A regional health service runs depots where staff restack boxed supplies by hand from incoming pallets onto outgoing ones. Back injuries are common and night shifts are hard to fill. The service is tendering for a collaborative robot palletizer: a floor-standing arm that serves two pallets and works beside people.

Pallets come in on hand trucks, often a little askew, from the end where the operator stands. The machine must know when a pallet is in place, and stop when somebody walks up to that end. The depot guards the other sides and supplies a guard signal. No stop may drop a carton. Later the arm must take other tools and pick from sloping conveyors.

The halls are dry and dusty with cardboard. The concrete floor is level and may be drilled. Depot technicians must be able to change any electronics on site with hand tools.

This is a middle-priced product, judged on purchase price and upkeep together. The maker is a builder of automation cells. Its fitters assemble and wire by hand, and tooling must pay back at the yearly number below.

| Need | Target or limit |
|---|---|
| Yearly volume | 150 |
| Carton | 11.3 kg, 400 × 300 × 250 mm high |
| Stack height, pallet included | 2,150 mm |
| Outgoing pallet | stringer type, 1,219 × 1,016 × 122 mm |
| Incoming pallet | block type, 1,220 × 870 × 144 mm |
| Floor taken, both pallets in | at most 2.7 × 1.6 m |
| Mass without pallets | at most 150 kg |
| Average rate, pallet to pallet | 3 cartons a minute |
| Placing accuracy | ±5 mm |
| Tool interface | ISO 9409-1-50-4-M6 |
| Supply | 230 V, at most 1,200 W |
| Arm protection | IP54 |

# The design

**Reaching the far corner, low and high**

1. **The arm stands between the pallets.** A gantry would need legs outside both pallets, in the trucks' way. The base is 530 mm wide, with 5 mm guides on each side, so a pallet starts 270 mm from the arm's axis. The farthest carton centre on the 1,016 mm pallet lies 410 mm along and 1,136 mm across: √(410² + 1,136²) = 1,208 mm out.

2. **The shoulder must move up and down.** The links are 612.7 and 571.6 mm. The wrist adds 119.9 mm outward, and the arm runs 174.2 mm to one side. To reach 1,208 mm, the wrist may be at most 496 mm above or below the shoulder. Between the first layer and a 2,150 mm stack the wrist travels about 1,780 mm. On a fixed pedestal the two links would have to total about 1,395 mm instead of 1,184, and their extra weight would load shoulder and elbow. The lift needs at least 1,780 − 2 × 496 = 790 mm; I take 900.

3. **Two lift stages of 450 mm.** The arm's mounting face may be at most 909 mm high for the bottom layer. A single 900 mm stage with useful overlap would be over a metre long when closed. Two stages bring the face down to 848 mm.

**A column without play**

4. **Three nested aluminium extrusions on 32 adjustable acetal pads.** Fully raised, the outer stage's pads are 157 mm apart in height. Clearance of 0.5 mm there would move a carton 0.5 / 157 × 1,208 = 3.8 mm, and there are two stages. Fixed pads would therefore use up the ±5 mm. Each pad sits on an M20 × 1 screw and is set to no play from outside. At 390 N m, the slip torque of the shoulder's brake, a pad carries 390 / 0.157 / 2 = 1,240 N. Twist is worse: if the base's brake slips at the same torque, eight pads of the inner stage, 30 mm off centre, take 390 / (8 × 0.03) = 1,625 N each. With up to 800 N from the arm's weight, that makes about 2,400 N. Whether the 6 and 7 mm walls bear that across their width has to be worked out before release.

5. **A ball screw and 24 V gear motor for each stage.** About 75 kg moves, or 740 N. With the arm stretched out, pad friction adds about 2 × 255 / 0.157 × 0.15 = 490 N. The motor's 1.4 N m on a 5 mm lead gives 2π × 1.4 / 0.005 × 0.9 = 1,580 N. The 350 N left over must cover friction from the pads' preload, still to be measured. A trapezoidal screw at 40 % efficiency would push only 700 N. A ball screw runs back under load, so each motor has a brake: 3 N m holds over 3,700 N. Double-row bearings keep the thrust out of the gearboxes.

6. **The column's load goes straight to the floor.** Two steel saddles, 280 mm apart, are anchored under the profiles that carry the column. The frame round the column carries only the control box and cables.

**Six joints from three sizes**

7. **Six axes.** Four would stack cartons, but couldn't tilt a tool to a sloping conveyor. Each joint has a hollow 100:1 strain wave reducer with crossed rollers and a frameless 48 V motor. Planetary gears with 3 arcminutes of play would cost about 1 mm at full reach for each joint. Motor figures assume 75 % gear efficiency.

| Joint | Holding torque, N m | Reducer rated / peak | Motor continuous / short |
|---|---|---|---|
| Shoulder | about 255 | 137 / 330 | 180 / 322 |
| Elbow | about 140 | 67 / 150 | 94 / 147 |
| Wrist 1 | about 18 | 34 / 55 | 38 / 56 |

   The load's share at the shoulder is 12.5 kg × 9.81 × 1.2 m = 147 N m; the rest is the arm's own weight, estimated. The base uses the shoulder's size. Its axis is vertical, so it turns only inertia, but its bearing takes at least the same moment. Wrist 1's figure is for a level carton. On a sloping conveyor the carton's centre, 347 mm below the wrist, adds 111 × 0.347 × sin 20° = 13 N m at 20°, for instance; the buyer must name the steepest slope.

8. **Brakes that slip before the gears break.** A sprung pin catches a star wheel that is clamped on the rotor by a disc spring. In the large joint it slips at 1,120 N × 0.13 × (13.75 + 13) mm × 100 = 390 N m, above the drive's 330 peak and below the reducer's 650 shock limit. That takes a friction between 0.12 and 0.21, and in the elbow at most 0.18, to be proved on samples.

9. **Cast joints and tube links.** The upper arm is a 108 mm aluminium tube. At its bored ends the wall is 2.5 mm, where 390 N m gives 18 MPa, and about 54 beside the pin hole, against a yield strength of 240. Links plug into each other and are held by radial screws under rubber bands.

10. **Seals and filters against dust.** A foam ring presses a PTFE ring against each turning seam, bands cover the fixed seams, and each cap has a gasket. The control box has filter mats; how long the column's greased pads last in the dust is to be tested.

**Holding the carton, stopping for people**

11. **Four 50 mm cups with their own pump.** They hold 4 × 90 = 360 N against 111 N of carton. The pump is fed by a separate core that no stop cuts.

12. **Two stop channels.** Each has a processor, a relay and a switch in the arm's 48 V, and one input of the lift's safe torque off. Stop button, radar and depot guard act on both. The drives brake for half a second before power goes.

13. **Cables follow the motion.** A 26-link chain takes up the 900 mm lift. Inside the arm, twisted wires run through the hollow joints, with slack for the twist.

**Pallets that arrive askew**

14. **Ramped acetal guides and a stop rail.** Three guides on each side lead the pallet in. The front foot plates are cut back to leave 30 mm behind a docked pallet. A light sensor on each rear post sees the pallet from about 40 mm before the stop rail.

**Making 150 a year**

- Joint housings and elbow bend: sand-cast A356 round one core, then machined at their ends. Patterns are cheap at this number.
- Caps: moulded ABS with 1.5° draft, parted at the slanted rim.
- Column sections: their own extrusions, with screw ports in the corners, so that end plates need no brackets.
- Flanges and fittings: turned, with hole patterns drilled in jigs. Rotor shafts: turned, milled flat at the nose and ground where the seal runs.
- Base and frame: 40 mm slot profile, sawn and tapped.
- Sheet plates and brackets: laser-cut; edges that hands meet are tumbled or chamfered.
- Bought: reducers, motors, bearings, ball screws, chain, supplies, lift driver, computer, pump, force sensor, radar.

**Assembly and service**

1. Build each joint on the bench.
2. Screw the base together with the frame's posts, feet and saddles.
3. Build the column from the inside outward, set the pads and bolt it on.
4. Add the frame's rails, the pendant's post and the deck, then the adapter and chain.
5. Build the arm from the foot outward, laying each loom as its joint goes on.
6. Hang the control box and pendant, wire them, then fit caps and bands.
7. Level and anchor the cell.

To change a joint's board, take off the cap, the plug on the wires through the joint's middle, the guard plate, encoder ring, standoffs and the board's other plugs. The box door opens only 34° before it meets the post, so it lifts off.

**Check against the brief**

| Target | Verdict |
|---|---|
| 11.3 kg carton | To be tested. Shoulder and elbow work above their rated torque far out, and the elbow has almost nothing left for acceleration. The controller must slow and space such moves |
| 2,150 mm stack | The reach is enough: 1,230 mm at the top, 1,208 needed. But the shoulder sweeps 276 mm round the arm's axis, and a stack may start at 270. The arm must cross with its shoulder above the stacks or turned toward the lower one, which is to be tested |
| Both pallets | Within reach. The control box overhangs the outgoing pallet by 12 mm, so cartons beside it must stand further in, and the arm's way round the box is to be tested |
| Pallet known to be in place | Missed: a pallet up to 40 mm short of the stop rail also reads as docked, so the operator must push it home. Switches on the stop rail and beside the front and rear guides must replace the light sensors and report a pallet only when it lies against all of them. How the side ones fit, where the guides leave only 5 mm between rail and pallet, has to be worked out; whether hand trucks bring the pallet there is to be tested |
| Floor | Met: 2,426 × 1,375 mm, of 2,700 × 1,600 |
| Mass | About 120 kg estimated; to be weighed |
| 3 cartons a minute | To be tested. The lift makes 80 mm/s. From the top of a full incoming stack to the first outgoing layer it may have to travel 560 mm, 7 s each way, which is 14 of the 20 s in a cycle |
| ±5 mm | To be tested with the column raised; its sway is the doubt |
| Tool interface | Met: four M6 on a 50 mm circle, a 31.5 mm recess and a 6 mm pin hole, as ISO 9409-1-50-4-M6 asks |
| 230 V, 1,200 W | Met: (492 + 228 W) / 0.9 = 800 W |
| IP54 | To be tested |
| No dropped carton | Missed when the mains fails. In every other stop the pump runs on; its grip on leaky cardboard in a hard stop is to be tested. If the mains fails, a valve holds the vacuum only until the cardboard leaks. A battery in the control box must then run the pump until somebody has taken the carton off; how long that takes at the depot sets its size. The model that follows still lacks this battery, the pallet switches and the changes for service in joints and column; all three hold up its release |
| Stop for people | To be tested; the radar watches the operator's end only |
| Electronics changed on site | Missed in part. The control box and the pendant need only screws and plugs; the pendant's buttons have plugs too, since soldered ones would need an iron. But the lift motors' encoders sit inside the column, which must come apart. In a joint the wires through the middle must first come out of their plug, and the encoder must be set anew. A line scribed at the shoulder's seam and read to 0.2 mm would leave the carton 0.2 / 75.5 × 1,208 = 3.2 mm off, too much of the ±5 mm for one joint. So the joints need a pin or gauge that holds them at zero, and the column a way to take its motors out while a prop holds it up. Both have to be worked out. In the column room is short: the upper motor is 45 mm wide, and the pads on the inner section leave only 41 mm between them |
| Price at 150 a year | Not costed, nor is upkeep. Whether the moulds and extrusion dies pay back at this number must be worked out too |

design.py (build123d, millimetres) builds the pieces and their assembly, and ends with product, the parts list, where each made piece names the folder of its shop programs. Its other words: bodies: what moves as one, the first standing still; joins: how the copies of a body hold; joints: a tree, each at 0 in the pose drawn; flexible: thin and springy; stops: copies that meet at the end of a range; loops: pins that close a linkage; couples: gears, screws, belts and cables; order: each copy with the way it comes from, and how far; show: about six seconds of the product at work; stands: false if it is held, hung or bolted down; mounted: what a wall, door or bench holds; yearly: how many are made in a year; spec: the ratings, loads, sizes and flows of such a product; drives: what moves each axis; tools: tool points with their payload; harnesses: wires and cables with their ends, holds and runs, cut to length. Part 1 of 5:

FILE: design.py
"""Cobot palletizer: a six-axis arm on a telescopic column, on a profile base between two pallets."""
from collections import defaultdict
from contextlib import contextmanager
from functools import cache
from math import acos, cos, degrees, radians, sin, tan
from types import SimpleNamespace as Sizes

from build123d import *


# ---------------------------------------------------------------- threads and screws
PITCH = {3: 0.5, 4: 0.7, 5: 0.8, 6: 1, 8: 1.25, 10: 1.5}
TAP_DRILL = {3: 2.5, 4: 3.3, 5: 4.2, 6: 5, 8: 6.8, 10: 8.5}
CLEAR = {3: 3.4, 4: 4.5, 5: 5.5, 6: 6.6, 8: 9, 10: 11}
CAP_HEAD = {3: (5.5, 2.5), 4: (7, 3), 5: (8.5, 4), 6: (10, 5), 8: (13, 6), 10: (16, 8)}  # ISO 4762: head, key
BUTTON_HEAD = {3: (5.7, 1.65, 2), 4: (7.6, 2.2, 2.5), 5: (9.5, 2.75, 3), 6: (10.5, 3.3, 4), 8: (14, 4.4, 5)}  # ISO 7380: head, height, key
SUNK_HEAD, SUNK_BELOW = 2.24, 0.3  # ISO 10642: head over thread diameter; its top below the face
CLINCH_HOLE = 5.4  # of a self-clinching nut M4

# ---------------------------------------------------------------- arm
SHOULDER_HEIGHT, SHOULDER_OFFSET, UPPER_ARM, ELBOW_OFFSET, FOREARM = 180.7, 176, 612.7, 136.7, 571.6
WRIST_1_OFFSET, WRIST_2_OFFSET, FLANGE_OFFSET = 134.9, 119.9, 116.6
POSE = Sizes(base=0, shoulder=20, elbow=104, wrist_1=-29, wrist_2=72, wrist_3=0)
SEAM_GAP, BAND_T, BAND_STRETCH = 1.6, 1.5, 0.01
SLIDE_RING_T, SEAL_RING_T = 0.5, 1.6  # together they fill the seam gap, with the foam squeezed by a third
CAST_WALL, CAP_WALL, CAP_DRAFT, CAP_GASKET_T, CAP_GAP, GASKET_T, GASKET_GAP = 4, 2.4, 1.5, 3, 2, 1, 0.85
BEARING_W, BOARD_T, GUARD_T, STAR_T, STAR_ARMS, SHIELD_RIM, SHIELD_T = 7, 1.6, 2, 1.9, 6, 3, 6.5
LOWER_POST, MIDDLE_POST, READER_T, READER_GAP, RING_T, PIN_STROKE = 15, 10, 1.5, 0.5, 3, 4
READER_ANGLES = (180, 270)  # the joint's reader above the board, the motor's below
READER_INSET, SOCKET_INSET = 3.5, 9  # from the encoder ring's rim, and from the board's notches
SOLENOID_EAR, DOWEL, DOWEL_PRESS, SHIM_T, NOSE_FLAT_L, LEAD_HOLE = 9.5, 3, 0.02, 1, 9, 8
DOWEL_L, LONG_DOWEL_L, DIAMOND_PLAY, DIAMOND_LAND, DIAMOND_RELIEF = 10, 16, 0.03, 1, 0.4  # the pins that clock the output flanges, the foot and the gripper
FLATS_PLAY = 0.07  # off the rotor shaft's width across its flats
GUARD_HUB, TUBE_BEARING_W, TUBE_BEARING_PRESS, TUBE_SEAT, TUBE_PRESS, GROMMET_HOLE = 6.35, 4, 0.015, 8, 0.06, 9
LOOM_D, WRIST_LOOM_D, TOOL_LOOM_D, MOUNT_REACH, MOUNT_H, MOUNT_EAR = 6, 5, 4, 8.5, 7, 2  # the wires from joint to joint, and the mount that they are tied to
CAP_FIELD, CAP_FIELD_DEPTH = 0.68, 0.4  # the round field on a cap, as a share of its diameter


def seam_sizes(d, spigot, lip, screw, count):
    """A spigot in a lip, held by radial countersunk screws under a rubber band."""
    return Sizes(d=d, neck=d - 2 * BAND_T, spigot=spigot, plug=spigot - 0.12, lip=lip, screw=screw, count=count, length=2 * screw + 2, cup=spigot - 3 * screw - 2)


LARGE_SEAM = seam_sizes(151, 138, 13, 5, 12)
UPPER_SEAM = seam_sizes(114, 100, 11, 4, 12)
ELBOW_SEAM = seam_sizes(117, 105, 11, 4, 12)
FOREARM_SEAM = seam_sizes(104, 92, 11, 4, 8)
WRIST_SEAM = seam_sizes(90, 78, 9, 3, 8)


def joint_sizes(**given):
    """Levels in a joint, along its axis from the middle of the side port (+x) toward the cap (+z)."""
    j = Sizes(**given)
    j.r, j.inner = j.seam.d / 2, j.seam.d / 2 - CAST_WALL
    j.face = j.inset - j.out
    j.seat = j.face + j.gear.front
    j.gear_end = j.seat + j.gear.depth
    j.front_bearing = j.gear_end + 3
    j.web = j.front_bearing + BEARING_W - 1
    j.stack = j.front_bearing + BEARING_W + j.motor.winding
    j.rear_bearing = j.stack + j.motor.stack + 3
    j.deck = j.stack + j.motor.stack + j.motor.winding + 2.5
    j.sleeve = j.motor.d / 2 + CAST_WALL
    j.board = j.deck + SHIELD_RIM + LOWER_POST
    j.motor_ring = j.board - READER_T - READER_GAP - RING_T
    j.circlip = j.motor_ring - j.clip.t
    j.star = j.circlip - SHIM_T - STAR_T
    j.spring_seat = j.star - j.spring.fitted
    j.joint_ring = j.board + BOARD_T + READER_T + READER_GAP
    j.guard = j.board + BOARD_T + MIDDLE_POST
    j.cap_seat = j.guard + GUARD_T + j.top_post
    j.tube_start, j.tube_end = j.face + HUB_H - TUBE_SEAT, j.guard + TUBE_BEARING_W
    j.tube_bore, j.tube_bearing, j.guard_hub = j.tube - 2 * j.tube_wall, j.neck + 6, j.neck / 2 + 6
    j.shaft_seal = j.seat - j.seal_w
    j.shield_edge = max(j.sleeve, j.flat)
    j.sector = 360 / j.posts
    j.lead_r = (j.motor.d + j.motor.gap) / 4 - 0.5
    return j


# The reducers, motors, bearings
GEAR_RATIO, HUB_H = 100, 5
LARGE = joint_sizes(name="Large", seam=LARGE_SEAM, port_seam=LARGE_SEAM, out=80, port=SHOULDER_OFFSET - 80 - SEAM_GAP, rim=65, slant=10, top=93, crown=14, blend=8,
                    inset=4, posts=5, post_r=62, top_post=25, flat=54, journal=30, bearing=42, nose=29, flats=26, tail=25, bore=21, tube=19.05, star_r=30, ring=40,
                    tube_wall=2.1, neck=17, seal_w=4, clip=Sizes(t=1.2, groove=23.9, width=1.3, back=3, lug=4.4),
                    gear=Sizes(size=32, d=142, flange=10, circle=132, screw=5, count=12, body=115, depth=32, front=25, pitch=81, output=97, output_circle=86, output_screw=5,
                               output_count=16, hub=35, rated=137, peak=330, grams=(2050, 950, 350)),
                    motor=Sizes(d=85, stack=23, winding=5.5, gap=63, bore=51, torque=2.4, amps=9.5, awg=16, grams=(291, 170, 191)),
                    wave=Sizes(t=0.9, waves=4, free=1.7, newtons=265),  # holds the rotor against the wave generator's thrust, and is flat before the encoder's gap closes
                    spring=Sizes(d=50, bore=25.4, t=1.1, free=2.7, fitted=1.45, shim=35), speed=120)  # 1120 N: at a friction of 0.13 on shoulder and circlip the joint slips at 390 N m; its reducer bears a shock of 650
MEDIUM = joint_sizes(name="Medium", seam=ELBOW_SEAM, port_seam=UPPER_SEAM, out=60, port=76, rim=49, slant=10, top=72, crown=12, blend=6,
                     inset=3, posts=4, post_r=46, top_post=10, flat=41, journal=25, bearing=37, nose=24, flats=21, tail=20, bore=17, tube=15.875, star_r=24, ring=34,
                     tube_wall=1.6, neck=15, seal_w=4, clip=Sizes(t=1.2, groove=19, width=1.3, back=2.6, lug=4),
                     gear=Sizes(size=25, d=110, flange=8, circle=101, screw=4, count=12, body=90, depth=20, front=17, pitch=64, output=76, output_circle=67, output_screw=4,
                                output_count=16, hub=28, rated=67, peak=150, grams=(850, 430, 160)),
                     motor=Sizes(d=70, stack=18, winding=5, gap=51, bore=40, torque=1.25, amps=7, awg=18, grams=(201, 70, 113)),
                     wave=Sizes(t=0.9, waves=3, free=1.8, newtons=155),
                     spring=Sizes(d=40, bore=20.4, t=0.9, free=2.1, fitted=1.15, shim=28), speed=180)  # 700 N: 195 N m, of 280
WRIST = dict(name="Small", seam=WRIST_SEAM, port_seam=WRIST_SEAM, out=55, port=WRIST_2_OFFSET - 55 - SEAM_GAP, rim=38, slant=11, top=59, crown=10, blend=7,
             inset=1, posts=3, post_r=34, top_post=10, flat=31, journal=20, bearing=32, nose=19, flats=17, tail=16, bore=13.6, tube=12.7, star_r=19, ring=29,
             tube_wall=1.4, neck=12, seal_w=3, clip=Sizes(t=1, groove=15.2, width=1.1, back=2.2, lug=3.7),
             gear=Sizes(size=20, d=83, flange=7, circle=76, screw=3, count=12, body=68, depth=16, front=15, pitch=51, output=58, output_circle=48, output_screw=4,
                        output_count=8, hub=22, rated=34, peak=55, grams=(390, 220, 80)),
             motor=Sizes(d=60, stack=10, winding=4.5, gap=43, bore=33, torque=0.5, amps=3, awg=22, grams=(94, 44, 54)),
             wave=Sizes(t=0.8, waves=3, free=1.55, newtons=100),
             spring=Sizes(d=31.5, bore=16.3, t=0.7, free=1.55, fitted=0.95, shim=22), speed=180)  # 350 N: 80 N m, of 145
SMALL = joint_sizes(**WRIST)
SMALL_LONG = joint_sizes(**{**WRIST, "out": WRIST["out"] + WRIST_1_OFFSET - WRIST_2_OFFSET, "top_post": 25})  # wrist 1: the same drive, further out

FOOT_D, FOOT_CIRCLE, FOOT_DOWEL, FOOT_H = 190, 170, 8, SHOULDER_HEIGHT - LARGE.out - SEAM_GAP
FOOT_NOTCH, FOOT_CONE = 18, 76
FOOT_SEAT = 22  # the screws sit as deep as a cutter reaches
FOOT_ROOM, FOOT_WEB, FOOT_EYE = 142, 76, 50
FOOT_SLOT, FOOT_SLOT_OFFSET, FOOT_SLOT_ANGLE = 13, 58, 215  # the cable's way out
UPPER_TUBE_D, FOREARM_TUBE_D, TUBE_WALL, TUBE_LAP = 107.95, 86, 3, 30
LAP_WALL, TUBE_PIN, TUBE_PIN_L, TUBE_PIN_ANGLE = 2.5, 4, 8, {UPPER_TUBE_D: 0, FOREARM_TUBE_D: 90}  # the tubes' bored ends, and the pins that clock the fittings
SHOULDER_FLARE, ELBOW_COLLAR, FOREARM_FLARE, WRIST_COLLAR = 28, 5, 14, 5
BEND_R, BEND_IN, BEND_OUT = 62, ELBOW_OFFSET - MEDIUM.out - SEAM_GAP, 75
UPPER_TUBE_L = UPPER_ARM - LARGE.port - SHOULDER_FLARE - MEDIUM.port - ELBOW_COLLAR
FOREARM_TUBE_L = FOREARM - BEND_OUT - FOREARM_FLARE - SMALL.port - WRIST_COLLAR

# Tool end, measured down from the last seam. The flange is ISO 9409-1-50-4-M6.
TOOL_L = FLANGE_OFFSET - SMALL.out - SEAM_GAP
FLANGE_D, FLANGE_RECESS, FLANGE_CIRCLE, FLANGE_DOWEL, FLANGE_STEP, FLANGE_T = 63, 31.5, 50, 6, 6.5, 11
SENSOR_D, SENSOR_T, SENSOR_TOP_CIRCLE, SENSOR_LOW_CIRCLE, TOOL_WEB = 56, 10, 46, 20, 4
TOOL_FLOOR = TOOL_L - FLANGE_T - SENSOR_T - TOOL_WEB
TOOL_BOARD_D, TOOL_BOARD_CIRCLE, TOOL_BOARD_POST, TOOL_SOCKET_Z, SENSOR_LEAD_Y = 70, 61, 6, 16, -10.5
SOCKET_PITCH, SPOT_FACE, RECESS_DEPTH = 1, 0.6, 6.2  # the tool socket is M8 x 1, IEC 61076-2-104, and seals on a spot face
TOOL_BOARD_TOP = TOOL_BOARD_POST + BOARD_T - TOOL_FLOOR
COUPLING_D, COUPLING_T, COUPLING_CIRCLE = 71, 14, 50
COUPLING_SPIGOT, GRIPPER_LOOM_D = 5, 3  # a grommet in the spigot squeezes the gripper's lead, and shuts the arm against the pump's exhaust
GRIPPER_W, GRIPPER_R, GRIPPER_H, GRIPPER_BEVEL, MANIFOLD_W, MANIFOLD_T, MANIFOLD_BEVEL = 100, 12, 50, 5, 94, 18, 2
GRIPPER_STEP, GRIPPER_SEAM = 18, 0.8
GRIPPER_ROOM, GRIPPER_ROOM_R, GRIPPER_ROOF, GRIPPER_SCREWS, GRIPPER_PILOT = 88, 32, 6, 80, 25
PLENUM_D, PLENUM_DEPTH, PUMP_BASE, PUMP_CIRCLE, PUMP_PORT = 58, 6, 82, 73, (-10, -9)
PAYLOAD = 11.3  # 12.5 kg at the flange, less the gripper
CUP_D, CUP_H, CUP_PITCH, CUP_THREAD = 50, 23, 52, 9.728  # G 1/8; at 0.6 bar of vacuum the four hold 360 N
CHANNEL_W, CHANNEL_L, CHANNEL_DEPTH = 13, 71, 10  # from the chamber to the cups
PITCH[CUP_THREAD], TAP_DRILL[CUP_THREAD] = 0.907, 8.8

# ---------------------------------------------------------------- base and frame: 40 x 40 profile, slot 8
PROFILE, PROFILE_R, SLOT, SLOT_LIP, SLOT_DEPTH, END_THREAD, BOLT_BORE = 40, 4, 8.2, 4.5, 12.25, 22, 14
HALF = PROFILE / 2
BASE_FRONT, RAIL_Y, RAIL_Z, LOW_RAIL_Z, REAR_POST_X, REAR_POST_TOP = -655, 245, 125, 45, 540, 186
FRONT_X, RAIL_TOP, BEARER_Z, BASE_HALF = BASE_FRONT + HALF, RAIL_Z + HALF, RAIL_Z - PROFILE, RAIL_Y + HALF
REAR_CROSS_X, BEARER_X = 450, 80
SADDLE_Y, SADDLE_W, SADDLE_T, SADDLE_R, SADDLE_SCREWS, SADDLE_ANCHORS = 140, 70, 6.35, 9.5, 40, 76
STOP_X, STOP_RAIL_L, END_CAP_T = 610, 1040, 4
FRAME_X, FRAME_Y, FRAME_POST_L, REAR_RAIL_Z = 137.5, 155, 500, 560
FRAME_Z = RAIL_TOP + FRAME_POST_L + HALF
FOOT_PLATE, ANCHOR_PITCH, PLATE_T, SLEEVE_T, SLEEVE_HOLES, REAR_FOOT_W = 180, 140, 4.76, 3.42, (17, 47, 77), 110
DECK_GAP, DECK_REAR, DECK_SCREW_X = 42, 580, (-603, -178, 178, 450)
TIE_BLOCK_H, ADAPTER_TIES = 7, ((-91, -44), (-91, 44), (-44, 91), (44, 91))
DECK_SLOT, DECK_SLOT_AT = (16, 84), (-275, 124)  # for cables, under the box
WEAR_PAD, WEAR_PAD_HOLES, WEAR_PAD_X = (100, 35, 5), (6, 29), (-605, 10, 518)
WEAR_RAMP, WEAR_RAMP_ANGLE, DOCK_PLAY, DOCK_LEAD_IN = 13, 18, 30, 25  # for a pallet that comes in askew or short of the stop rail
TIMBER_EDGE = 1.5
POST_TOP, POST_PLATE_T, POST_PLATE_TOP, POST_PLATE_SCREWS, GUSSET_HOLE, GUSSET_T = 736, 6.35, 236, (172, 216), 21, 5
BRACKET_T, HOLDER_W, HOLDER_Z, HOLDER_SCREWS, STUD_Z, STUD_PITCH = 2.66, 230, (655, 752), (698, 724), 672, 188
LIGHT_AT, LIGHT_D, LIGHT_POLE, LIGHT_BODY, LIGHT_TIER, LIGHT_SEAMS = (FRONT_X + 6, -80, 688), 30, 128, 70, 28, (10, 32)
PENDANT_W, PENDANT_SIDE, PENDANT_H, PENDANT_T, PENDANT_Z, PENDANT_WALL, PENDANT_COVER_T = 300, 203, 228, 30, 492, 3, 1.9
SCREEN_W, SCREEN_H, SCREEN_Y, STOP_AT, POWER_AT = 262, 160, 96, (-22, 204), (28, 204)
PENDANT_DRAFT, SCREEN_T, SCREEN_EAR, SCREEN_SCREWS, HANGER_GAP, HANGER_SCREWS, KEYHOLE_L = 1.5, 6, 1.5, (SCREEN_W + 20, 84), 3, (140, 24), 18
PENDANT_HOLE = 3.8  # for M3, with room for the scatter in the case's shrinkage
SPOOL_D, SPOOL_FLANGE, SPOOL_L, SPOOL_Z, CABLE_TURNS = 50, 62, 44, (245, 560), 5  # 4 m of the pendant's cable are wound on two spools

# ---------------------------------------------------------------- lift column
MOUNT_Z, STAGE_STROKE = 848, 450
COLUMN_WALL, INNER_WALL = 7, 6  # the pads bend the walls across their width
COLUMN_PLATE, COLUMN_PLATE_T, COLUMN_BOLT_Y, ADAPTER, ADAPTER_T, TOP_PLATE, COLLAR_T = 200, 15, 91, 192, 12, 140, 6.35
CARRIER_T, BUFFER_T, DRIVE_X, PILLAR_Y, PILLAR_D, PILLAR_L, BLOCK_T, ROD_D = 12, 3, 30, 32, 15.875, 140, 30, 12.7
SCREW_D, LEAD, NUT_D, NUT_SEAT, NUT_FLANGE, NUT_BODY, NUT_CIRCLE, MOTOR_SQUARE = 16, 5, 28, 195, 10, 32, 38, 36  # ball screw 16 x 5, nut to DIN 69051
SCREW_BEARING, SCREW_SEAT, MOTOR_PILOT, LOCK_NUT_T, TANG = (12, 32, 15.9), 31.98, 25, 4, 3  # 3201, in an N7 seat
COLUMN_FLOOR, COLUMN_ROOF = BEARER_Z + HALF + COLUMN_PLATE_T, MOUNT_Z - ADAPTER_T - COLUMN_PLATE_T
CARRIER_TOP = COLUMN_FLOOR + BUFFER_T + CARRIER_T
OUTER = Sizes(w=163, wall=COLUMN_WALL, corner=8, port=71.5, screw=8, boss=14, low=COLUMN_FLOOR, top=778, pads={"top": 40})
MIDDLE = Sizes(w=146, wall=COLUMN_WALL, corner=16, port=60.5, screw=6, boss=12, low=CARRIER_TOP, top=787, pads={"top": 30, "low": OUTER.pads["top"]})
INNER = Sizes(w=129, wall=INNER_WALL, corner=19, port=48, screw=10, boss=18, low=CARRIER_TOP + BUFFER_T, top=COLUMN_ROOF, pads={"low": MIDDLE.pads["top"]})
ADJUSTER, ADJUSTER_KEY, PAD_END = 20, 6, 18
PAD_D, PAD_T, ADJUSTER_L, DOG_D, DOG_L, KEY_HOLE = 18.7, 3.2, 4.5, 12, 1.4, 7.5  # each pad stands half in its adjuster's hole
BUFFER_GRID = (60, INNER.w - INNER.wall - 3)  # under the inner section's walls
PAD_LIFT = (OUTER.w - MIDDLE.w) / 2 - COLUMN_WALL - PAD_T  # each greased pad is screwed out until its stage has no play: this takes up the extrusions' tolerance, and wear
PITCH[ADJUSTER], TAP_DRILL[ADJUSTER] = 1, 19
MOTOR_GLAND_Z = COLUMN_ROOF - 16
SCREW_END = NUT_SEAT + NUT_BODY + STAGE_STROKE
CHAIN_PITCH, CHAIN_H, CHAIN_W, CHAIN_LEG, CHAIN_BEND, CHAIN_Y, CHAIN_Z, CHAIN_END = 46, 32, 41, 10, 6, -108, 812, 44
CHAIN_LINKS, CHAIN_LANE = 2 * CHAIN_LEG + CHAIN_BEND, 6.5
CHAIN_FIXED_X = -OUTER.w / 2 - BRACKET_T - CHAIN_H / 2
CHAIN_MOVING_X = CHAIN_FIXED_X + CHAIN_PITCH / sin(radians(90 / CHAIN_BEND))
CHAIN_SCREW_Z, CHAIN_SCREW_PITCH, ANCHOR_SCREWS = CHAIN_Z + 36, 32, ((-59, 722), (-59, 758))
COUPLER_AT, COUPLER_D, COUPLER_L = (138, 26), 26, 70

# ---------------------------------------------------------------- control box
BOX_W, BOX_H, BOX_D, BOX_T, BOX_BACK, BOX_Y, BOX_Z = 460, 300, 203, 1.21, -180, -45, 470
DOOR_W, DOOR_H, DOOR_D, DOOR_FACE, OPENING = 440, 286, 14, 220, (410, 256)
HINGE_X, HINGE_Z, HINGE_PITCH, LOCK_X, PEG_Y, DOOR_SWING = DOOR_W / 2 + 6.5, 211, 190, -175, 65, 34
VENT, VENT_AT, VENT_HOLE, VENT_SCREWS, BLANK, BLANK_AT = 146, (70, 82), 116, 105, (120, 86), (-82, 96)
HANDLE_PITCH, HANDLE_H, HANDLE_Z, BOX_FOOT_X, BOX_FOOT_W, BOX_FOOT_H = 120, 46, 98, 148, 45, 92
FRONT_SCREW_INSET, TOP_SCREW_PITCH, SIDE_SCREW_PITCH, SKID_HOLES = 16, 260, 170, 160
BOX_RAILS, BOX_BOLT_Y, TOOTHED_T, LUG_T = (355, 585), 70, 0.5, 0.8
RIM_H, DOOR_GASKET_T, DOOR_GASKET_W, EARTH_TAB_H = 11.2, 5, 12, 9  # the rim presses a third into the gasket
BOX_SPACER = -BOX_BACK - FRAME_X - HALF
SAFETY_BOARD, SAFETY_BOARD_AT = (200, 90), (-110, 52)

# ---------------------------------------------------------------- materials and finishes
ALUMINIUM, ALUMINIUM_SHEET, EXTRUSION, CASTING, STEEL, THIN_STEEL = "aluminium 6061-T6", "aluminium 5052-H32", "aluminium 6063-T6", "aluminium A356", "mild steel S235", "steel DC01"
ARM_GREY, TUBE_GREY, COLUMN_GREY, DOOR_GREY = "#77777a paint", "#85858a anodised", "#9e9cab anodised", "#626260 paint"
BLUE, DARK_BLUE, CAP_BLUE, BLUE_ANODISED, DARK_ANODISED = "#466b96 paint", "#263c57 paint", "#466b96 plastic", "#41658f anodised", "#263c57 anodised"


# ================================================================ features
UP, DOWN = (Align.CENTER, Align.CENTER, Align.MIN), (Align.CENTER, Align.CENTER, Align.MAX)
FLIP = Rot(180, 0, 0)


def outline(points, bevel=False):
    """A face through (x, y) corners; a third number rounds that corner, or bevels it."""
    corners = []
    for before, here, after in zip([points[-1], *points], points, [*points[1:], points[0]]):
        p, size = Vector(*here[:2]), here[2] if len(here) > 2 else 0
        a, b = (Vector(*before[:2]) - p).normalized(), (Vector(*after[:2]) - p).normalized()
        half = acos(max(-1, min(1, a.dot(b)))) / 2
        back = size if bevel or not size else size / tan(half)
        crest = p + (a + b).normalized() * (size / sin(half) - size) if size and not bevel else None
        corners.append((p + a * back, crest, p + b * back))
    edges = []
    for (start, crest, end), (onward, _, _) in zip(corners, [*corners[1:], corners[0]]):
        if (end - start).length > 1e-6:
            edges.append(Edge.make_line(start, end) if crest is None else Edge.make_three_point_arc(start, crest, end))
        if (onward - end).length > 1e-6:
            edges.append(Edge.make_line(end, onward))
    face = Face(Wire(edges))
    return face if face.normal_at().Z > 0 else -face


def turned(points, mode=Mode.ADD, bevel=True):
    """Revolves (radius, z, chamfer) corners about z."""
    revolve(Plane.XZ * outline(points, bevel), Axis.Z, mode=mode)


def slab(face, z0, z1, mode=Mode.ADD, plane=Plane.XY):
    extrude(plane.offset(z0) * face, z1 - z0, dir=plane.z_dir, mode=mode)


def oblong(width, height, radius=0, bevel=False):
    return outline([(sx * width / 2, sy * height / 2, radius) for sx, sy in ((1, -1), (1, 1), (-1, 1), (-1, -1))], bevel)


def block(x0, x1, y0, y1, z0, z1, mode=Mode.ADD):
    with Locations(((x0 + x1) / 2, (y0 + y1) / 2, (z0 + z1) / 2)):
        Box(abs(x1 - x0), abs(y1 - y0), abs(z1 - z0), mode=mode)


def disc(d, z0, z1, mode=Mode.ADD):
    with Locations((0, 0, z0)):
        Cylinder(d / 2, z1 - z0, align=UP, mode=mode)


def drilled(places, d, depth):
    """Holes from each place along its -z."""
    with Locations(*places):
        Cylinder(d / 2, depth, align=DOWN, mode=Mode.SUBTRACT)


def tapped(places, m, depth):
    """Blind threads, drilled three pitches deeper."""
    drilled(places, m, depth)
    drilled(places, TAP_DRILL[m], depth + 3 * PITCH[m])


def countersunk(places, m, depth):
    hole, top = CLEAR[m] / 2, SUNK_HEAD * m / 2 + SUNK_BELOW
    tool = Solid.revolve(Plane.XZ * outline([(0, -depth), (hole, -depth), (hole, hole - top), (top + 0.3, 0.3), (0, 0.3)]), 360, Axis.Z)
    add([p * tool for p in places], mode=Mode.SUBTRACT)


def circle_of(count, d, z=0, start=0):
    return [Rot(0, 0, start + k * 360 / count) * Pos(d / 2, 0, z) for k in range(count)]


def grid_of(dx, dy, z=0):
    return [Pos(x, y, z) for x in sorted({-dx / 2, dx / 2}) for y in sorted({-dy / 2, dy / 2})]


def under(places):
    return [p * FLIP for p in places]


def within(frame, places):
    return [frame * p for p in places]


def radial(seam, d):
    """The places of a seam's screws on diameter d, looking outward; the lip lies below z = 0."""
    return [p * Rot(0, 90, 0) for p in circle_of(seam.count, d, -seam.lip / 2, 180 / seam.count)]


def strip(points, t, r=None):
    """The section of a bent strip that lies left of a polyline; inside radius r, or one thickness."""
    near, far, r = [], [], r or t
    for k, p in enumerate(points):
        ways = [(Vector(*b) - Vector(*a)).normalized() for a, b in zip(points[max(k - 1, 0):k + 1], points[max(k, 1):k + 2])]
        left = [Vector(-w.Y, w.X) for w in ways]
        q = Vector(*p) + (left[0] + left[-1]) * (t / (1 + left[0].dot(left[-1])))
        turn = ways[0].cross(ways[-1]).Z
        near.append((*p, 0 if abs(turn) < 1e-6 else r + t if turn > 0 else r))
        far.append((q.X, q.Y, 0 if abs(turn) < 1e-6 else r if turn > 0 else r + t))
    return outline(near + far[::-1])


# ================================================================ standard parts
def plain_ring(bore, d, height):
    with BuildPart() as ring:
        turned([(bore / 2, 0), (d / 2, 0), (d / 2, height), (bore / 2, height)])
    return ring.part


def hexagon(across):
    return outline([(across / 3 ** 0.5 * cos(radians(a)), across / 3 ** 0.5 * sin(radians(a))) for a in range(0, 360, 60)])


def make_screw(kind, m, length):
    with BuildPart() as screw:
        shank = [(0, -length), (m / 2, -length, 0.1 * m)]
        if kind == "ISO4762":
            (head, key), top = CAP_HEAD[m], m
            turned([*shank, (m / 2, 0), (head / 2, 0), (head / 2, top, 0.1 * m), (0, top)])
        elif kind == "ISO7380":
            head, top, key = BUTTON_HEAD[m]
            turned([*shank, (m / 2, 0), (head / 2, 0), (head / 2, 0.15 * top), (0.41 * head, 0.6 * top), (0.62 * key, top), (0, top)])
        else:
            key, top = round(0.62 * m * 2) / 2, 0
            turned([*shank, (m / 2, (1 - SUNK_HEAD) * m / 2), (SUNK_HEAD * m / 2, 0), (0, 0)])
        slab(hexagon(key), top - 0.4 * m, top, Mode.SUBTRACT)
    return screw.part


def make_nut(m):
    across, height = {4: (7, 3.2), 5: (8, 4.7)}[m]  # ISO 4032
    with BuildPart() as nut:
        slab(hexagon(across), 0, height)
        Hole(m / 2)
    return nut.part


def make_clinch_nut():
    with BuildPart() as nut:
        turned([(2, -0.9), (CLINCH_HOLE / 2, -0.9), (CLINCH_HOLE / 2, 0), (3.95, 0), (3.95, 2), (2, 2)])
    return nut.part


def make_dowel(d, length):
    with BuildPart() as pin:
        turned([(0, 0), (d / 2, 0, 0.1 * d), (d / 2, length, 0.1 * d), (0, length)])
    return pin.part


def diamond_pin_name(d, length):
    return f"diamond locating pin {d} x {length}, head {d - DIAMOND_PLAY:g}, hardened and ground"


def make_diamond_pin(d, length):
    """The upper half bears on two lands that face along y: it clocks a flange, and leaves the centring to the pilot or the round dowel."""
    shank, head, middle, land = d / 2, (d - DIAMOND_PLAY) / 2, length / 2, DIAMOND_LAND / 2
    with BuildPart() as pin:
        turned([(0, 0), (shank, 0, 0.1 * d), (shank, middle), (head, middle), (head, length, 0.1 * d), (0, length)])
        for side in (-1, 1):
            relief = [(land, -head), (d, -head), (d, head), (land, head), (shank - DIAMOND_RELIEF, 0)]
            slab(outline([(side * x, y) for x, y in relief]), middle, length, Mode.SUBTRACT)
    return pin.part


def make_standoff(length, stud):
    with BuildPart() as post:
        slab(hexagon(5.5), 0, length)
        disc(3, -stud, 0)
        drilled([Pos(0, 0, length)], 3, min(7, length - 1))
    return post.part


def thread(d, start, end, male=False, pitch=None):
    return {"male": male, "d": d, "pitch": pitch or PITCH[d], "from": [round(v, 3) for v in start], "to": [round(v, 3) for v in end]}


def threads_at(places, d, depth, male=False, pitch=None):
    return [thread(d, p.position, (p * Pos(0, 0, -depth)).position, male, pitch) for p in places]


def standoff_threads(length, stud):
    return [thread(3, (0, 0, 0), (0, 0, -stud), True), *threads_at([Pos(0, 0, length)], 3, min(7, length - 1))]


def make_insert():
    with BuildPart() as insert:
        turned([(1.5, -4), (2, -4), (2, 0), (1.5, 0)])
    return insert.part


# ================================================================ joint modules
ALONG_X = Rot(0, 90, 0)


def port_face(j):
    return Pos(j.port, 0, 0) * ALONG_X


def rim_plane(j, lift=0):
    """The slanted face that the cap sits on."""
    return Plane(Pos(0, 0, j.rim) * Rot(0, -j.slant, 0) * Pos(0, 0, lift))


def posts(j, z):
    return circle_of(j.posts, 2 * j.post_r, z, j.sector / 2)


def gear_screws(j, z):
    return circle_of(j.gear.count, j.gear.circle, z, 180 / j.gear.count)


def output_screws(j, z):
    return circle_of(j.gear.output_count, j.gear.output_circle, z)


def output_dowel(j, z):
    return circle_of(1, j.gear.output_circle, z, 180 / j.gear.output_count)


def housing_tee(j, past=12):
    """Barrel and side port with their blend, running past all three ends."""
    with BuildPart() as tee:
        with Locations(Rot(0, 0, 180)):
            disc(2 * j.r, -j.out - past, j.top + past)
        with Locations(ALONG_X):
            disc(j.port_seam.neck, 0, j.port + past)
        fillet([e for e in tee.edges() if e.geom_type not in (GeomType.CIRCLE, GeomType.LINE)], j.blend)
    return tee.part


def housing_room(j, stock=0, past=14):
    """All that is hollow in a housing; with stock, as the core leaves it."""
    g, m, s, bore = j.gear, j.motor, stock, j.port_seam.neck - 2 * CAST_WALL
    floor, lip = j.gear_end + 1 + CAST_WALL + 1, j.port - j.port_seam.lip - 1
    with BuildPart() as room:
        with Locations(ALONG_X):
            disc(bore, 0, lip)
        block(-j.r, 0.7 * j.r, -j.r, j.r, -j.out, floor, Mode.SUBTRACT)
        disc(2 * j.r, -j.out, floor, Mode.SUBTRACT)
        with Locations(Rot(0, 0, 180)):
            disc(2 * j.inner, floor, j.top + past)
        with Locations(ALONG_X):
            disc(j.port_seam.spigot - 2 * s, lip, j.port + past)
        with BuildSketch(Plane.XY.offset(floor)):  # ribs from the motor sleeve to the wall carry the posts
            with PolarLocations(j.inner, j.posts, j.sector / 2):
                Rectangle(j.inner, 8)
            Circle(j.inner, mode=Mode.INTERSECT)
            Circle(j.sleeve)
        extrude(amount=j.deck + s - floor, mode=Mode.SUBTRACT)
        recess, pilot, seat, stator = g.d / 2 + 0.3 - s, g.body / 2 - s, j.bearing / 2 - s, m.d / 2 + 0.025 - s
        lead_in = 0 if stock else 0.4
        turned([(0, -j.out - past), (recess, -j.out - past), (recess, j.seat - s), (pilot, j.seat - s, lead_in), (pilot, j.gear_end + 1 - s), (seat - 2, j.gear_end + 1 - s),
                (seat - 2, j.front_bearing + s), (seat, j.front_bearing + s), (seat, j.web + s, lead_in), (stator - 1.5, j.web + s), (stator - 1.5, j.stack + s),
                (stator, j.stack + s), (stator, j.deck + s - 0.4), (stator + lead_in, j.deck + s), (0, j.deck + s)])
    return room.part


def lip_mouth(face, seam):
    """Lead-in and screw holes of a lip whose end face is at the place given."""
    with Locations(face):
        Cone(seam.spigot / 2 - 0.1, seam.spigot / 2 + 0.4, 0.5, align=DOWN, mode=Mode.SUBTRACT)
    countersunk(within(face, radial(seam, seam.neck)), seam.screw, (seam.neck - seam.spigot) / 2 + 1)


def joint_housing(j):
    tee, room = housing_tee(j), housing_room(j)
    with BuildPart() as housing:
        add(tee)
        split(bisect_by=rim_plane(j), keep=Keep.BOTTOM)
        split(bisect_by=Plane.XY.offset(-j.out), keep=Keep.TOP)
        split(bisect_by=Plane.YZ.offset(j.port), keep=Keep.BOTTOM)
        add(room, mode=Mode.SUBTRACT)
        lip_mouth(port_face(j), j.port_seam)
        tapped(under(gear_screws(j, j.seat)), j.gear.screw, 2 * j.gear.screw + 1.5)
        tapped(posts(j, j.deck), 3, 6)
    return housing.part


def make_large_housing():
    return joint_housing(LARGE)


def make_medium_housing():
    return joint_housing(MEDIUM)


def make_small_housing():
    return joint_housing(SMALL)


def make_long_wrist_housing():
    return joint_housing(SMALL_LONG)


def cap_dome(j, wall=0):
    """The cap's outside, or with a wall its inside, from well below the rim."""
    low = j.rim - 0.4 * j.r
    lean = tan(radians(CAP_DRAFT))
    with BuildPart() as dome:
        turned([(0, low), (j.r - 1 - wall + (j.rim - low) * lean, low), (j.r - 1 - wall - (j.top - wall - j.rim) * lean, j.top - wall, j.crown - wall), (0, j.top - wall)], bevel=False)
        floor = j.cap_seat + (0 if wall else 2)
        with Locations(*posts(j, floor)):  # screw wells
            Cone(3.6 + 0.7 * wall, 3.6 + 0.7 * wall + 20 * lean, 20, align=UP, mode=Mode.SUBTRACT)
    return dome.part


def joint_cap(j):
    outside, inside = cap_dome(j), cap_dome(j, CAP_WALL)
    spread = 0.4 * j.r * tan(radians(CAP_DRAFT))
    with BuildPart() as cap:
        with Locations((0, 0, j.rim)):  # the bead along the slanted edge
            Cone(j.r + 0.8 + spread, j.r + 0.8 - spread, 0.8 * j.r)
        split(bisect_by=rim_plane(j, CAP_GAP + 2.8), keep=Keep.BOTTOM)
        add(outside)
        split(bisect_by=rim_plane(j, CAP_GAP), keep=Keep.TOP)
        add(inside, mode=Mode.SUBTRACT)
        field = min(CAP_FIELD * j.r, j.post_r - 6)
        turned([(0, j.top - CAP_FIELD_DEPTH), (field - 1, j.top - CAP_FIELD_DEPTH), (field, j.top), (0, j.top)], Mode.SUBTRACT)
        drilled(posts(j, j.cap_seat + 3), CLEAR[3], 4)
    return cap.part


def make_large_cap():
    return joint_cap(LARGE)


def make_medium_cap():
    return joint_cap(MEDIUM)


def make_small_cap():
    return joint_cap(SMALL)


def cap_gasket(j):
    stretch = 1 / cos(radians(j.slant)) - 1
    with BuildPart() as gasket:
        with BuildSketch():
            SlotOverall(2 * j.r * (1 + stretch), 2 * j.r)
            SlotOverall(2 * (j.r - 3.5) + 2 * j.r * stretch, 2 * (j.r - 3.5), mode=Mode.SUBTRACT)
        extrude(amount=CAP_GASKET_T)
    return gasket.part


def make_large_cap_gasket():
    return cap_gasket(LARGE)


def make_medium_cap_gasket():
    return cap_gasket(MEDIUM)


def make_small_cap_gasket():
    return cap_gasket(SMALL)


def output_flange(j):
    """Bolted to the reducer's output; z = 0 is the shoulder that meets the next link."""
    s, g, face = j.seam, j.gear, j.inset + SEAM_GAP
    with BuildPart() as flange:
        turned([(j.tube_bore / 2, -2.4, 0.8), (s.cup / 2, -2.4, 0.4), (s.cup / 2, -s.lip, 0.4), (s.plug / 2, -s.lip, 0.6), (s.plug / 2, 0),
                (s.spigot / 2 + 1.8, 0), (s.spigot / 2 + 1.8, face, 0.4), (g.hub / 2 - 0.01, face), (g.hub / 2 - 0.01, face + HUB_H, 0.5),
                (j.neck / 2, face + HUB_H, 0.4), (j.neck / 2, face + HUB_H - TUBE_SEAT), (j.tube_bore / 2, face + HUB_H - TUBE_SEAT)])
        drilled(output_screws(j, face), CLEAR[g.output_screw], face + 3)
        drilled(output_dowel(j, face), DOWEL - DOWEL_PRESS, face + 3)
        drilled(radial(s, s.spigot), s.screw, (s.spigot - s.cup) / 2 + 1)
    return flange.part


def make_large_output_flange():
    return output_flange(LARGE)


def make_medium_output_flange():
    return output_flange(MEDIUM)


def make_small_output_flange():
    return output_flange(SMALL)


def wire_tube(j):
    """Its lower neck is pressed into the output flange. The upper one carries the joint's encoder ring on a shoulder, and runs in a ball bearing just above it."""
    inner, pressed, running = j.tube_bore / 2, (j.neck + TUBE_PRESS) / 2, j.neck / 2 - 0.005
    shoulder, length = j.joint_ring - j.tube_start, j.tube_end - j.tube_start
    with BuildPart() as tube:
        turned([(inner, 0, 0.3), (pressed, 0, 0.3), (pressed, TUBE_SEAT + 1), (j.tube / 2, TUBE_SEAT + 1), (j.tube / 2, shoulder), (running, shoulder), (running, length, 0.3), (inner, length, 0.3)])
    return tube.part


def make_large_wire_tube():
    return wire_tube(LARGE)


def make_medium_wire_tube():
    return wire_tube(MEDIUM)


def make_small_wire_tube():
    return wire_tube(SMALL)


def seal_land(j):
    """From and to, along the rotor shaft."""
    return j.shaft_seal - 1.5 - j.front_bearing, j.seat + 2 - j.front_bearing


def rotor_shaft(j, stock=0):
    """z = 0 is the outer face of the front bearing. Flats on the nose drive the wave generator, and a sleeve runs on into the grease seal; the tail carries the brake under a circlip.
    With stock, as it is before the seal's land is ground."""
    z = lambda level: level - j.front_bearing
    m, journal, shoulder, nose, tail = j.motor, j.journal / 2 + 0.005, j.journal / 2 + 1.7, z(j.gear_end - 9), j.tail / 2 - 0.02
    (tip, land), groove, end = seal_land(j), z(j.motor_ring), z(j.motor_ring + RING_T)
    with BuildPart() as shaft:
        turned([(j.bore / 2, tip, 0.3), (j.tail / 2 + stock, tip, 0.5), (j.tail / 2 + stock, land), (j.tail / 2 + 0.25, land + 1), (j.tail / 2 + 0.25, nose),
                (j.nose / 2, nose, 0.4), (j.nose / 2, -1), (journal, -0.5), (journal, BEARING_W), (shoulder, BEARING_W), (shoulder, BEARING_W + 1),
                (m.bore / 2 + 1.5, BEARING_W + 1), (m.bore / 2 + 1.5, z(j.stack - 2)), (m.bore / 2 - 0.02, z(j.stack - 2)), (m.bore / 2 - 0.02, z(j.rear_bearing - 1), 0.5),
                (shoulder, z(j.rear_bearing - 1)), (shoulder, z(j.rear_bearing)), (journal, z(j.rear_bearing)), (journal, z(j.spring_seat), 0.4), (tail, z(j.spring_seat)),
                (tail, groove - j.clip.width), (j.clip.groove / 2, groove - j.clip.width), (j.clip.groove / 2, groove), (tail, groove), (tail, end, 0.3), (j.bore / 2, end, 0.3)])
        for side in (-1, 1):
            block(-j.nose, j.nose, side * (j.flats - FLATS_PLAY) / 2, side * j.nose, nose, nose + NOSE_FLAT_L, Mode.SUBTRACT)
    return shaft.part


def make_large_rotor_shaft():
    return rotor_shaft(LARGE)


def make_medium_rotor_shaft():
    return rotor_shaft(MEDIUM)


def make_small_rotor_shaft():
    return rotor_shaft(SMALL)


def solenoid_place(j):
    """On top of the end shield, looking at the axis along its -x."""
    return Rot(0, 0, -j.sector) * Pos(j.star_r + 5.5, 0, SHIELD_T)


def mount_place(j):
    """On top of the end shield, looking at the side port."""
    return Pos(j.shield_edge - MOUNT_REACH, 0, SHIELD_T)


def end_shield(j):
    """Closes the motor and holds the rear bearing; z = 0 lies on the housing's ribs."""
    hub, pocket = j.rear_bearing - j.deck, j.rear_bearing + BEARING_W + 1.2 - j.deck
    with BuildPart() as shield:
        turned([(j.bearing / 2 + 0.005, hub, 0.4), (j.bearing / 2 + 3.5, hub, 0.3), (j.bearing / 2 + 3.5, -1.5), (j.motor.d / 2, -1.5, 0.3), (j.motor.d / 2, 0), (j.post_r + 5, 0, 0.3),
                (j.post_r + 5, SHIELD_RIM, 0.3), (j.shield_edge - 4, SHIELD_RIM), (j.shield_edge - 4, SHIELD_T, 0.3), (j.journal / 2 + 1, SHIELD_T, 0.3), (j.journal / 2 + 1, pocket),
                (j.bearing / 2 + 0.005, pocket)])
        block(j.shield_edge, j.r, -j.r, j.r, -1, SHIELD_T, Mode.SUBTRACT)  # the wires pass here
        drilled(posts(j, SHIELD_RIM), CLEAR[3], SHIELD_RIM)
        drilled(circle_of(1, 2 * j.lead_r, SHIELD_T, j.sector), LEAD_HOLE, SHIELD_T + 1.5)
        drilled([mount_place(j), *within(solenoid_place(j), grid_of(0, 2 * SOLENOID_EAR))], 3, SHIELD_T + 1.5)
    return shield.part


def make_large_end_shield():
    return end_shield(LARGE)


def make_medium_end_shield():
    return end_shield(MEDIUM)


def make_small_end_shield():
    return end_shield(SMALL)


WAVE_WASHER = "wave washer for a {} bearing, {t} thick, {waves} waves, {free} high when free, {newtons} N as fitted"


def brake_star(j):
    """A disc spring clamps it on the rotor. When the pin catches an arm, the rotor slips to a stop under it."""
    root, corners = j.star_r - PIN_STROKE + 0.5, []
    for k in range(STAR_ARMS):
        arm = Rot(0, 0, (k + 0.5) * 360 / STAR_ARMS - j.sector)
        corners += [(*tuple((arm * Pos(x, y)).position)[:2], 0.8) for x, y in ((root, -2.5), (j.star_r, -2), (j.star_r, 2), (root, 2.5))]
    with BuildPart() as star:
        slab(outline(corners), 0, STAR_T)
        Hole(j.tail / 2 + 0.1)
    return star.part


def make_large_brake_star():
    return brake_star(LARGE)


def make_medium_brake_star():
    return brake_star(MEDIUM)


def make_small_brake_star():
    return brake_star(SMALL)


def guard_blank(j):
    with BuildPart() as blank:
        with BuildSketch():
            Circle(j.flat - 15)
            with PolarLocations(j.post_r / 2, j.posts, j.sector / 2):
                SlotCenterToCenter(j.post_r, 9)
        extrude(amount=GUARD_HUB)
    return blank.part


def guard_plate(j):
    """Its hub holds the wire tube's bearing and the wires' grommet, so that their pull doesn't reach the encoder ring."""
    blank = guard_blank(j)
    with BuildPart() as plate:
        add(blank)
        turned([(j.guard_hub, GUARD_T), (j.r, GUARD_T), (j.r, GUARD_HUB), (j.guard_hub, GUARD_HUB)], Mode.SUBTRACT)
        seat = (j.tube_bearing - TUBE_BEARING_PRESS) / 2
        turned([(0, 0), (seat + 0.3, 0), (seat, 0.3), (seat, TUBE_BEARING_W), (seat - 0.8, TUBE_BEARING_W), (seat - 0.8, TUBE_BEARING_W + 0.5), (0, TUBE_BEARING_W + 0.5)], Mode.SUBTRACT)
        Hole(GROMMET_HOLE / 2)
        drilled(posts(j, GUARD_T), CLEAR[3], GUARD_T)
    return plate.part


def make_large_guard_plate():
    return guard_plate(LARGE)


def make_medium_guard_plate():
    return guard_plate(MEDIUM)


def make_small_guard_plate():
    return guard_plate(SMALL)


def drive_board(j):
    with BuildPart() as board:
        with BuildSketch():
            Circle(j.post_r + 5)
            with Locations(*[Rot(0, 0, k * j.sector) * Pos(j.flat + 15, 0) for k in (-1, 0, 1)]):  # notches for the wires
                RectangleRounded(30, 30, 3, mode=Mode.SUBTRACT)
            Circle(j.tube / 2 + 1, mode=Mode.SUBTRACT)
        extrude(amount=BOARD_T)
        drilled(posts(j, BOARD_T), 3.2, BOARD_T)
    return board.part


def make_large_drive_board():
    return drive_board(LARGE)


def make_medium_drive_board():
    return drive_board(MEDIUM)


def make_small_drive_board():
    return drive_board(SMALL)


def reducer_case(j):
    """Circular spline and outer race; z = 0 is the output face."""
    g = j.gear
    race, mid = g.output / 2 + 0.05, g.front / 2
    with BuildPart() as case:
        turned([(race, 1), (g.body / 2 - 0.01, 1, 0.5), (g.body / 2 - 0.01, g.front - g.flange), (g.d / 2, g.front - g.flange, 0.4), (g.d / 2, g.front, 0.4), (g.body / 2 - 0.01, g.front),
                (g.body / 2 - 0.01, g.front + g.depth, 0.8), (g.pitch / 2 + 0.1, g.front + g.depth), (g.pitch / 2 + 0.1, g.front + g.depth - 10), (g.pitch / 2 + 2, g.front + g.depth - 10),
                (g.pitch / 2 + 2, g.front - 1), (race, g.front - 1), (race, mid + 3), (race + 3, mid), (race, mid - 3)])
        drilled(gear_screws(j, g.front), CLEAR[g.screw], g.flange)
    return case.part


def reducer_output(j):
    """Inner race with its crossed rollers, and the flexspline cup."""
    g = j.gear
    race, mid = g.output / 2, g.front / 2
    with BuildPart() as output:
        turned([(g.hub / 2, 0, 0.6), (race, 0, 0.5), (race, mid - 3), (race + 3, mid), (race, mid + 3), (race, g.front - 2), (g.pitch / 2, g.front - 2), (g.pitch / 2, g.front + g.depth - 1),
                (g.pitch / 2 - 0.8, g.front + g.depth - 1), (g.pitch / 2 - 0.8, g.front), (g.hub / 2, g.front)])
        drilled(under(output_screws(j, 0)), g.output_screw, 2.5 * g.output_screw)
        drilled(under(output_dowel(j, 0)), DOWEL + 0.02, 6)
    return output.part


def wave_generator(j):
    g = j.gear
    top = g.front + g.depth - 1
    with BuildPart() as cam:
        disc(g.pitch - 1.7, top - 8, top)
        turned([(g.pitch / 2 - 6, top - 1), (g.pitch / 2 - 2.5, top - 1), (g.pitch / 2 - 2.5, top), (g.pitch / 2 - 6, top)], Mode.SUBTRACT)
        with BuildSketch(Plane.XY.offset(top)):
            Circle(j.nose / 2 + 0.02)
            Rectangle(2 * j.nose, j.flats + 0.04, mode=Mode.INTERSECT)
        extrude(amount=-8, mode=Mode.SUBTRACT)
    return cam.part


def reducer_name(j):
    return f"strain wave reducer, slim hollow unit {j.gear.size} with crossed roller bearing, {GEAR_RATIO} to 1"


def stator_stack(j):
    m = j.motor
    with BuildPart() as stack:
        with BuildSketch():
            Circle(m.d / 2)
            Circle(m.gap / 2, mode=Mode.SUBTRACT)
            with PolarLocations(m.gap / 2, 18):
                Rectangle(2.4, 1.2, mode=Mode.SUBTRACT)
        extrude(amount=m.stack)
    return stack.part


def stator_winding(j):
    m = j.motor
    with BuildPart() as winding:
        turned([(m.gap / 2 + 1.4, 0), (m.d / 2 - 2.5, 0), (m.d / 2 - 2.5, m.winding, 1), (m.gap / 2 + 1.4, m.winding, 1)])
        with Locations(*circle_of(18, 2 * j.lead_r, m.winding, j.sector + 10)):
            Box(m.d / 4, 1, 1.5 * m.winding, mode=Mode.SUBTRACT)
    return winding.part


def rotor_magnets(j):
    m = j.motor
    with BuildPart() as rotor:
        turned([(m.bore / 2, -2, 0.5), (m.gap / 2 - 0.6, -2), (m.gap / 2 - 0.6, m.stack + 2), (m.bore / 2, m.stack + 2)])
        with Locations(*circle_of(16, m.gap - 1.2, m.stack / 2)):
            Box(4, 0.6, m.stack + 4, mode=Mode.SUBTRACT)
    return rotor.part


def motor_name(j):
    return f"frameless torque motor {j.motor.d} x {j.motor.stack}, bore {j.motor.bore}, 48 V, {j.motor.torque} N m, wound for {j.speed * GEAR_RATIO // 6} rpm"


def bearing_ring(bore, d, width, outer):
    split_at = bore / 2 + 0.16 * (d - bore)
    track = [(split_at - depth, width / 2 + z) for depth, z in ((0, -1.4), (0.7, -1), (0.7, 1), (0, 1.4))]
    with BuildPart() as ring:
        if outer:
            turned([(split_at + 0.03, 0.3), (d / 2 - 2, 0.3), (d / 2 - 2, 0), (d / 2, 0, 0.4), (d / 2, width, 0.4), (d / 2 - 2, width), (d / 2 - 2, width - 0.3), (split_at + 0.03, width - 0.3),
                    *[(r + 0.03, z) for r, z in track[::-1]]])
        else:
            turned([(bore / 2, 0, 0.4), (split_at, 0), *track, (split_at, width), (bore / 2, width, 0.4)])
    return ring.part


def bearing_name(j):
    return f"thin section ball bearing {j.journal} x {j.bearing} x {BEARING_W}, radial, sealed on both sides"

def tube_bearing_ring(j, outer):
    inner, track, rim, w = j.neck / 2, j.neck / 2 + 1.3, j.tube_bearing / 2, TUBE_BEARING_W
    balls = [(track, 0), (track, 1), (track - 0.5, 1.4), (track - 0.5, w - 1.4), (track, w - 1), (track, w)]
    with BuildPart() as ring:
        turned([(rim, 0, 0.2), (rim, w, 0.2), *[(r + 0.03, z) for r, z in balls[::-1]]] if outer else [(inner, 0, 0.2), *balls, (inner, w, 0.2)])
    return ring.part


def tube_bearing_name(j):
    return f"thin section ball bearing {j.neck} x {j.tube_bearing} x {TUBE_BEARING_W}, radial, shielded"


def shaft_seal(j):
    """In the flexspline's bore; its lip runs on the rotor shaft and keeps the grease from brake and encoders."""
    lip, rim, w = j.tail / 2 - 0.1, j.gear.hub / 2 + 0.08, j.seal_w
    with BuildPart() as seal:
        turned([(lip + 0.7, 0), (rim, 0, 0.3), (rim, w), (rim - 0.9, w), (rim - 0.9, 1), (lip + 1.4, 1), (lip + 1.1, w - 0.4), (lip + 0.4, w - 0.4), (lip, w - 1)])
    return seal.part


def circlip(j):
    """DIN 471."""
    c, r = j.clip, j.clip.groove / 2
    with BuildPart() as clip:
        with BuildSketch():
            with Locations((-c.back / 4, 0)):
                Circle(r + 0.75 * c.back)
            with Locations((r, 0)):
                RectangleRounded(2 * c.lug, 2 * c.lug + 1, 1.5)
            Circle(r, mode=Mode.SUBTRACT)
            with Locations((r + c.lug / 2, 0)):
                Rectangle(2 * c.lug, 1, mode=Mode.SUBTRACT)
                with GridLocations(0, c.lug + 1, 1, 2):
                    Circle(0.9, mode=Mode.SUBTRACT)
        extrude(amount=c.t)
    return clip.part


def loom_grommet(loom):
    """Its flange lies on z = 0."""
    with BuildPart() as grommet:
        turned([(loom / 2, -2, 0.3), (GROMMET_HOLE / 2 + 0.2, -2), (GROMMET_HOLE / 2 + 0.2, 0), (6, 0), (6, 0.8), (loom / 2, 0.8, 0.6)])
    return grommet.part


def make_tie_mount():
    """Screwed down at the origin; a cable tie passes through its head along y."""
    with BuildPart() as mount:
        disc(7, 0, MOUNT_EAR)
        block(0, MOUNT_REACH, -3.5, 3.5, 0, MOUNT_EAR)
        block(3.3, MOUNT_REACH, -3.5, 3.5, 0, MOUNT_H)
        block(4.5, MOUNT_REACH - 1.3, -3.5, 3.5, MOUNT_EAR, MOUNT_H - 1.5, Mode.SUBTRACT)
        Hole(CLEAR[3] / 2)
    return mount.part


def disc_spring(s):
    """As fitted: on the flat of its curve, where a few tenths in the stack hardly change its force."""
    with BuildPart() as spring:
        turned([(s.bore / 2, 0), (s.bore / 2 + 0.6, 0), (s.d / 2, s.fitted - s.t), (s.d / 2, s.fitted), (s.d / 2 - 0.6, s.fitted), (s.bore / 2, s.t)])
    return spring.part


def hub_screw(j):
    """Where the set screw's tip meets the wire tube."""
    return Rot(0, 0, 155) * Pos(j.neck / 2, 0, 4.3) * ALONG_X


def joint_encoder_ring(j):
    with BuildPart() as ring:
        turned([(j.neck / 2 + 0.01, 0), (j.ring / 2, 0), (j.ring / 2, 2.3), (j.neck / 2 + 5, 2.3), (j.neck / 2 + 5, 7), (j.neck / 2 + 0.01, 7)])
        drilled([hub_screw(j) * Pos(0, 0, 5)], 3, 6)
    return ring.part


def make_set_screw():
    with BuildPart() as screw:
        turned([(0, 0), (1.5, 0, 0.5), (1.5, 5), (0, 5)])
        slab(hexagon(1.5), 3, 5, Mode.SUBTRACT)
    return screw.part


def make_encoder_reader():
    with BuildPart() as chip:
        Box(4, 4, READER_T, align=UP)
    return chip.part


def make_brake_solenoid():
    with BuildPart() as solenoid:
        block(-3, 12, -6, 6, 0, 8)
        slab(oblong(6, 2 * SOLENOID_EAR + 6, 2), 0, 1.5)
        drilled(grid_of(0, 2 * SOLENOID_EAR, 1.5), CLEAR[3], 1.5)
        drilled([Pos(-3, 0, 3.5) * Rot(0, -90, 0)], 4.1, 2)
        drilled([Pos(-1, 0, 3.5) * Rot(0, -90, 0)], 5.6, 6 + PIN_STROKE)
    return solenoid.part


def make_brake_pin():
    """Drawn back, as it is while the arm has power."""
    with BuildPart() as pin:
        with Locations(Pos(0, 0, 3.5) * ALONG_X):
            disc(4, -4.7, PIN_STROKE - 1)
            disc(5.5, PIN_STROKE - 1, PIN_STROKE + 5)
    return pin.part


BRAKE = "spring-applied locking pin solenoid 48 V 2 W, pin 4, stroke 4"


def slide_ring(j):
    return plain_ring(j.seam.spigot + 3.8, j.seam.d - 0.6, SLIDE_RING_T)


def make_large_slide_ring():
    return slide_ring(LARGE)


def make_medium_slide_ring():
    return slide_ring(MEDIUM)


def make_small_slide_ring():
    return slide_ring(SMALL)


def seal_ring(j):
    """Presses the slide ring against the housing."""
    return plain_ring(j.seam.spigot + 3.8, j.seam.neck, SEAL_RING_T)


def make_large_seal_ring():
    return seal_ring(LARGE)


def make_medium_seal_ring():
    return seal_ring(MEDIUM)


def make_small_seal_ring():
    return seal_ring(SMALL)


def seam_band(seam):
    """At its free size. Stretched over the lip it stands about 0.5 proud of the link"""
    return plain_ring(round(seam.neck * (1 - BAND_STRETCH) + 0.05, 1), seam.d, seam.lip)


def make_large_seam_band():
    return seam_band(LARGE_SEAM)


def make_upper_arm_seam_band():
    return seam_band(UPPER_SEAM)


def make_elbow_seam_band():
    return seam_band(ELBOW_SEAM)


def make_forearm_seam_band():
    return seam_band(FOREARM_SEAM)


def make_wrist_seam_band():
    return seam_band(WRIST_SEAM)


# ================================================================ links
def foot_screws(z):
    return circle_of(4, FOOT_CIRCLE, z, 45)


def make_arm_foot():
    s, neck = LARGE_SEAM, FOOT_H - LARGE_SEAM.lip - 0.8
    with BuildPart() as foot:
        turned([(FOOT_ROOM / 2, 0, 0.5), (FOOT_D / 2, 0, 0.5), (FOOT_D / 2, 18), (s.d / 2 + 1, FOOT_CONE), (s.d / 2, neck), (s.neck / 2, neck), (s.neck / 2, FOOT_H, 0.3),
                (s.spigot / 2, FOOT_H), (s.spigot / 2, FOOT_WEB + 5, 0.5), (FOOT_EYE / 2, FOOT_WEB + 5, 1), (FOOT_EYE / 2, FOOT_WEB, 1), (FOOT_ROOM / 2, FOOT_WEB, 3)])
        lip_mouth(Pos(0, 0, FOOT_H), s)
        with BuildSketch(Plane.XY.offset(FOOT_SEAT)):
            with PolarLocations(FOOT_CIRCLE / 2 + 10, 4, 45):
                SlotCenterToCenter(20, FOOT_NOTCH)
        extrude(amount=FOOT_CONE, mode=Mode.SUBTRACT)
        drilled(foot_screws(FOOT_SEAT), CLEAR[8], FOOT_SEAT)
        drilled(under(circle_of(2, FOOT_CIRCLE)), FOOT_DOWEL + 0.02, 10)
        with Locations(Rot(0, 0, FOOT_SLOT_ANGLE)):
            block(0, FOOT_D / 2, FOOT_SLOT_OFFSET - FOOT_SLOT / 2, FOOT_SLOT_OFFSET + FOOT_SLOT / 2, 0, FOOT_SLOT, Mode.SUBTRACT)
    return foot.part


def make_foot_grommet():
    with BuildPart() as grommet:
        Box(FOOT_SLOT + 0.6, FOOT_SLOT + 0.6, 12)
        Hole(3)
    return grommet.part


def tube_pin(d, z):
    """On a link tube's outside, looking outward."""
    return Rot(0, 0, TUBE_PIN_ANGLE[d]) * Pos(d / 2, 0, z) * ALONG_X
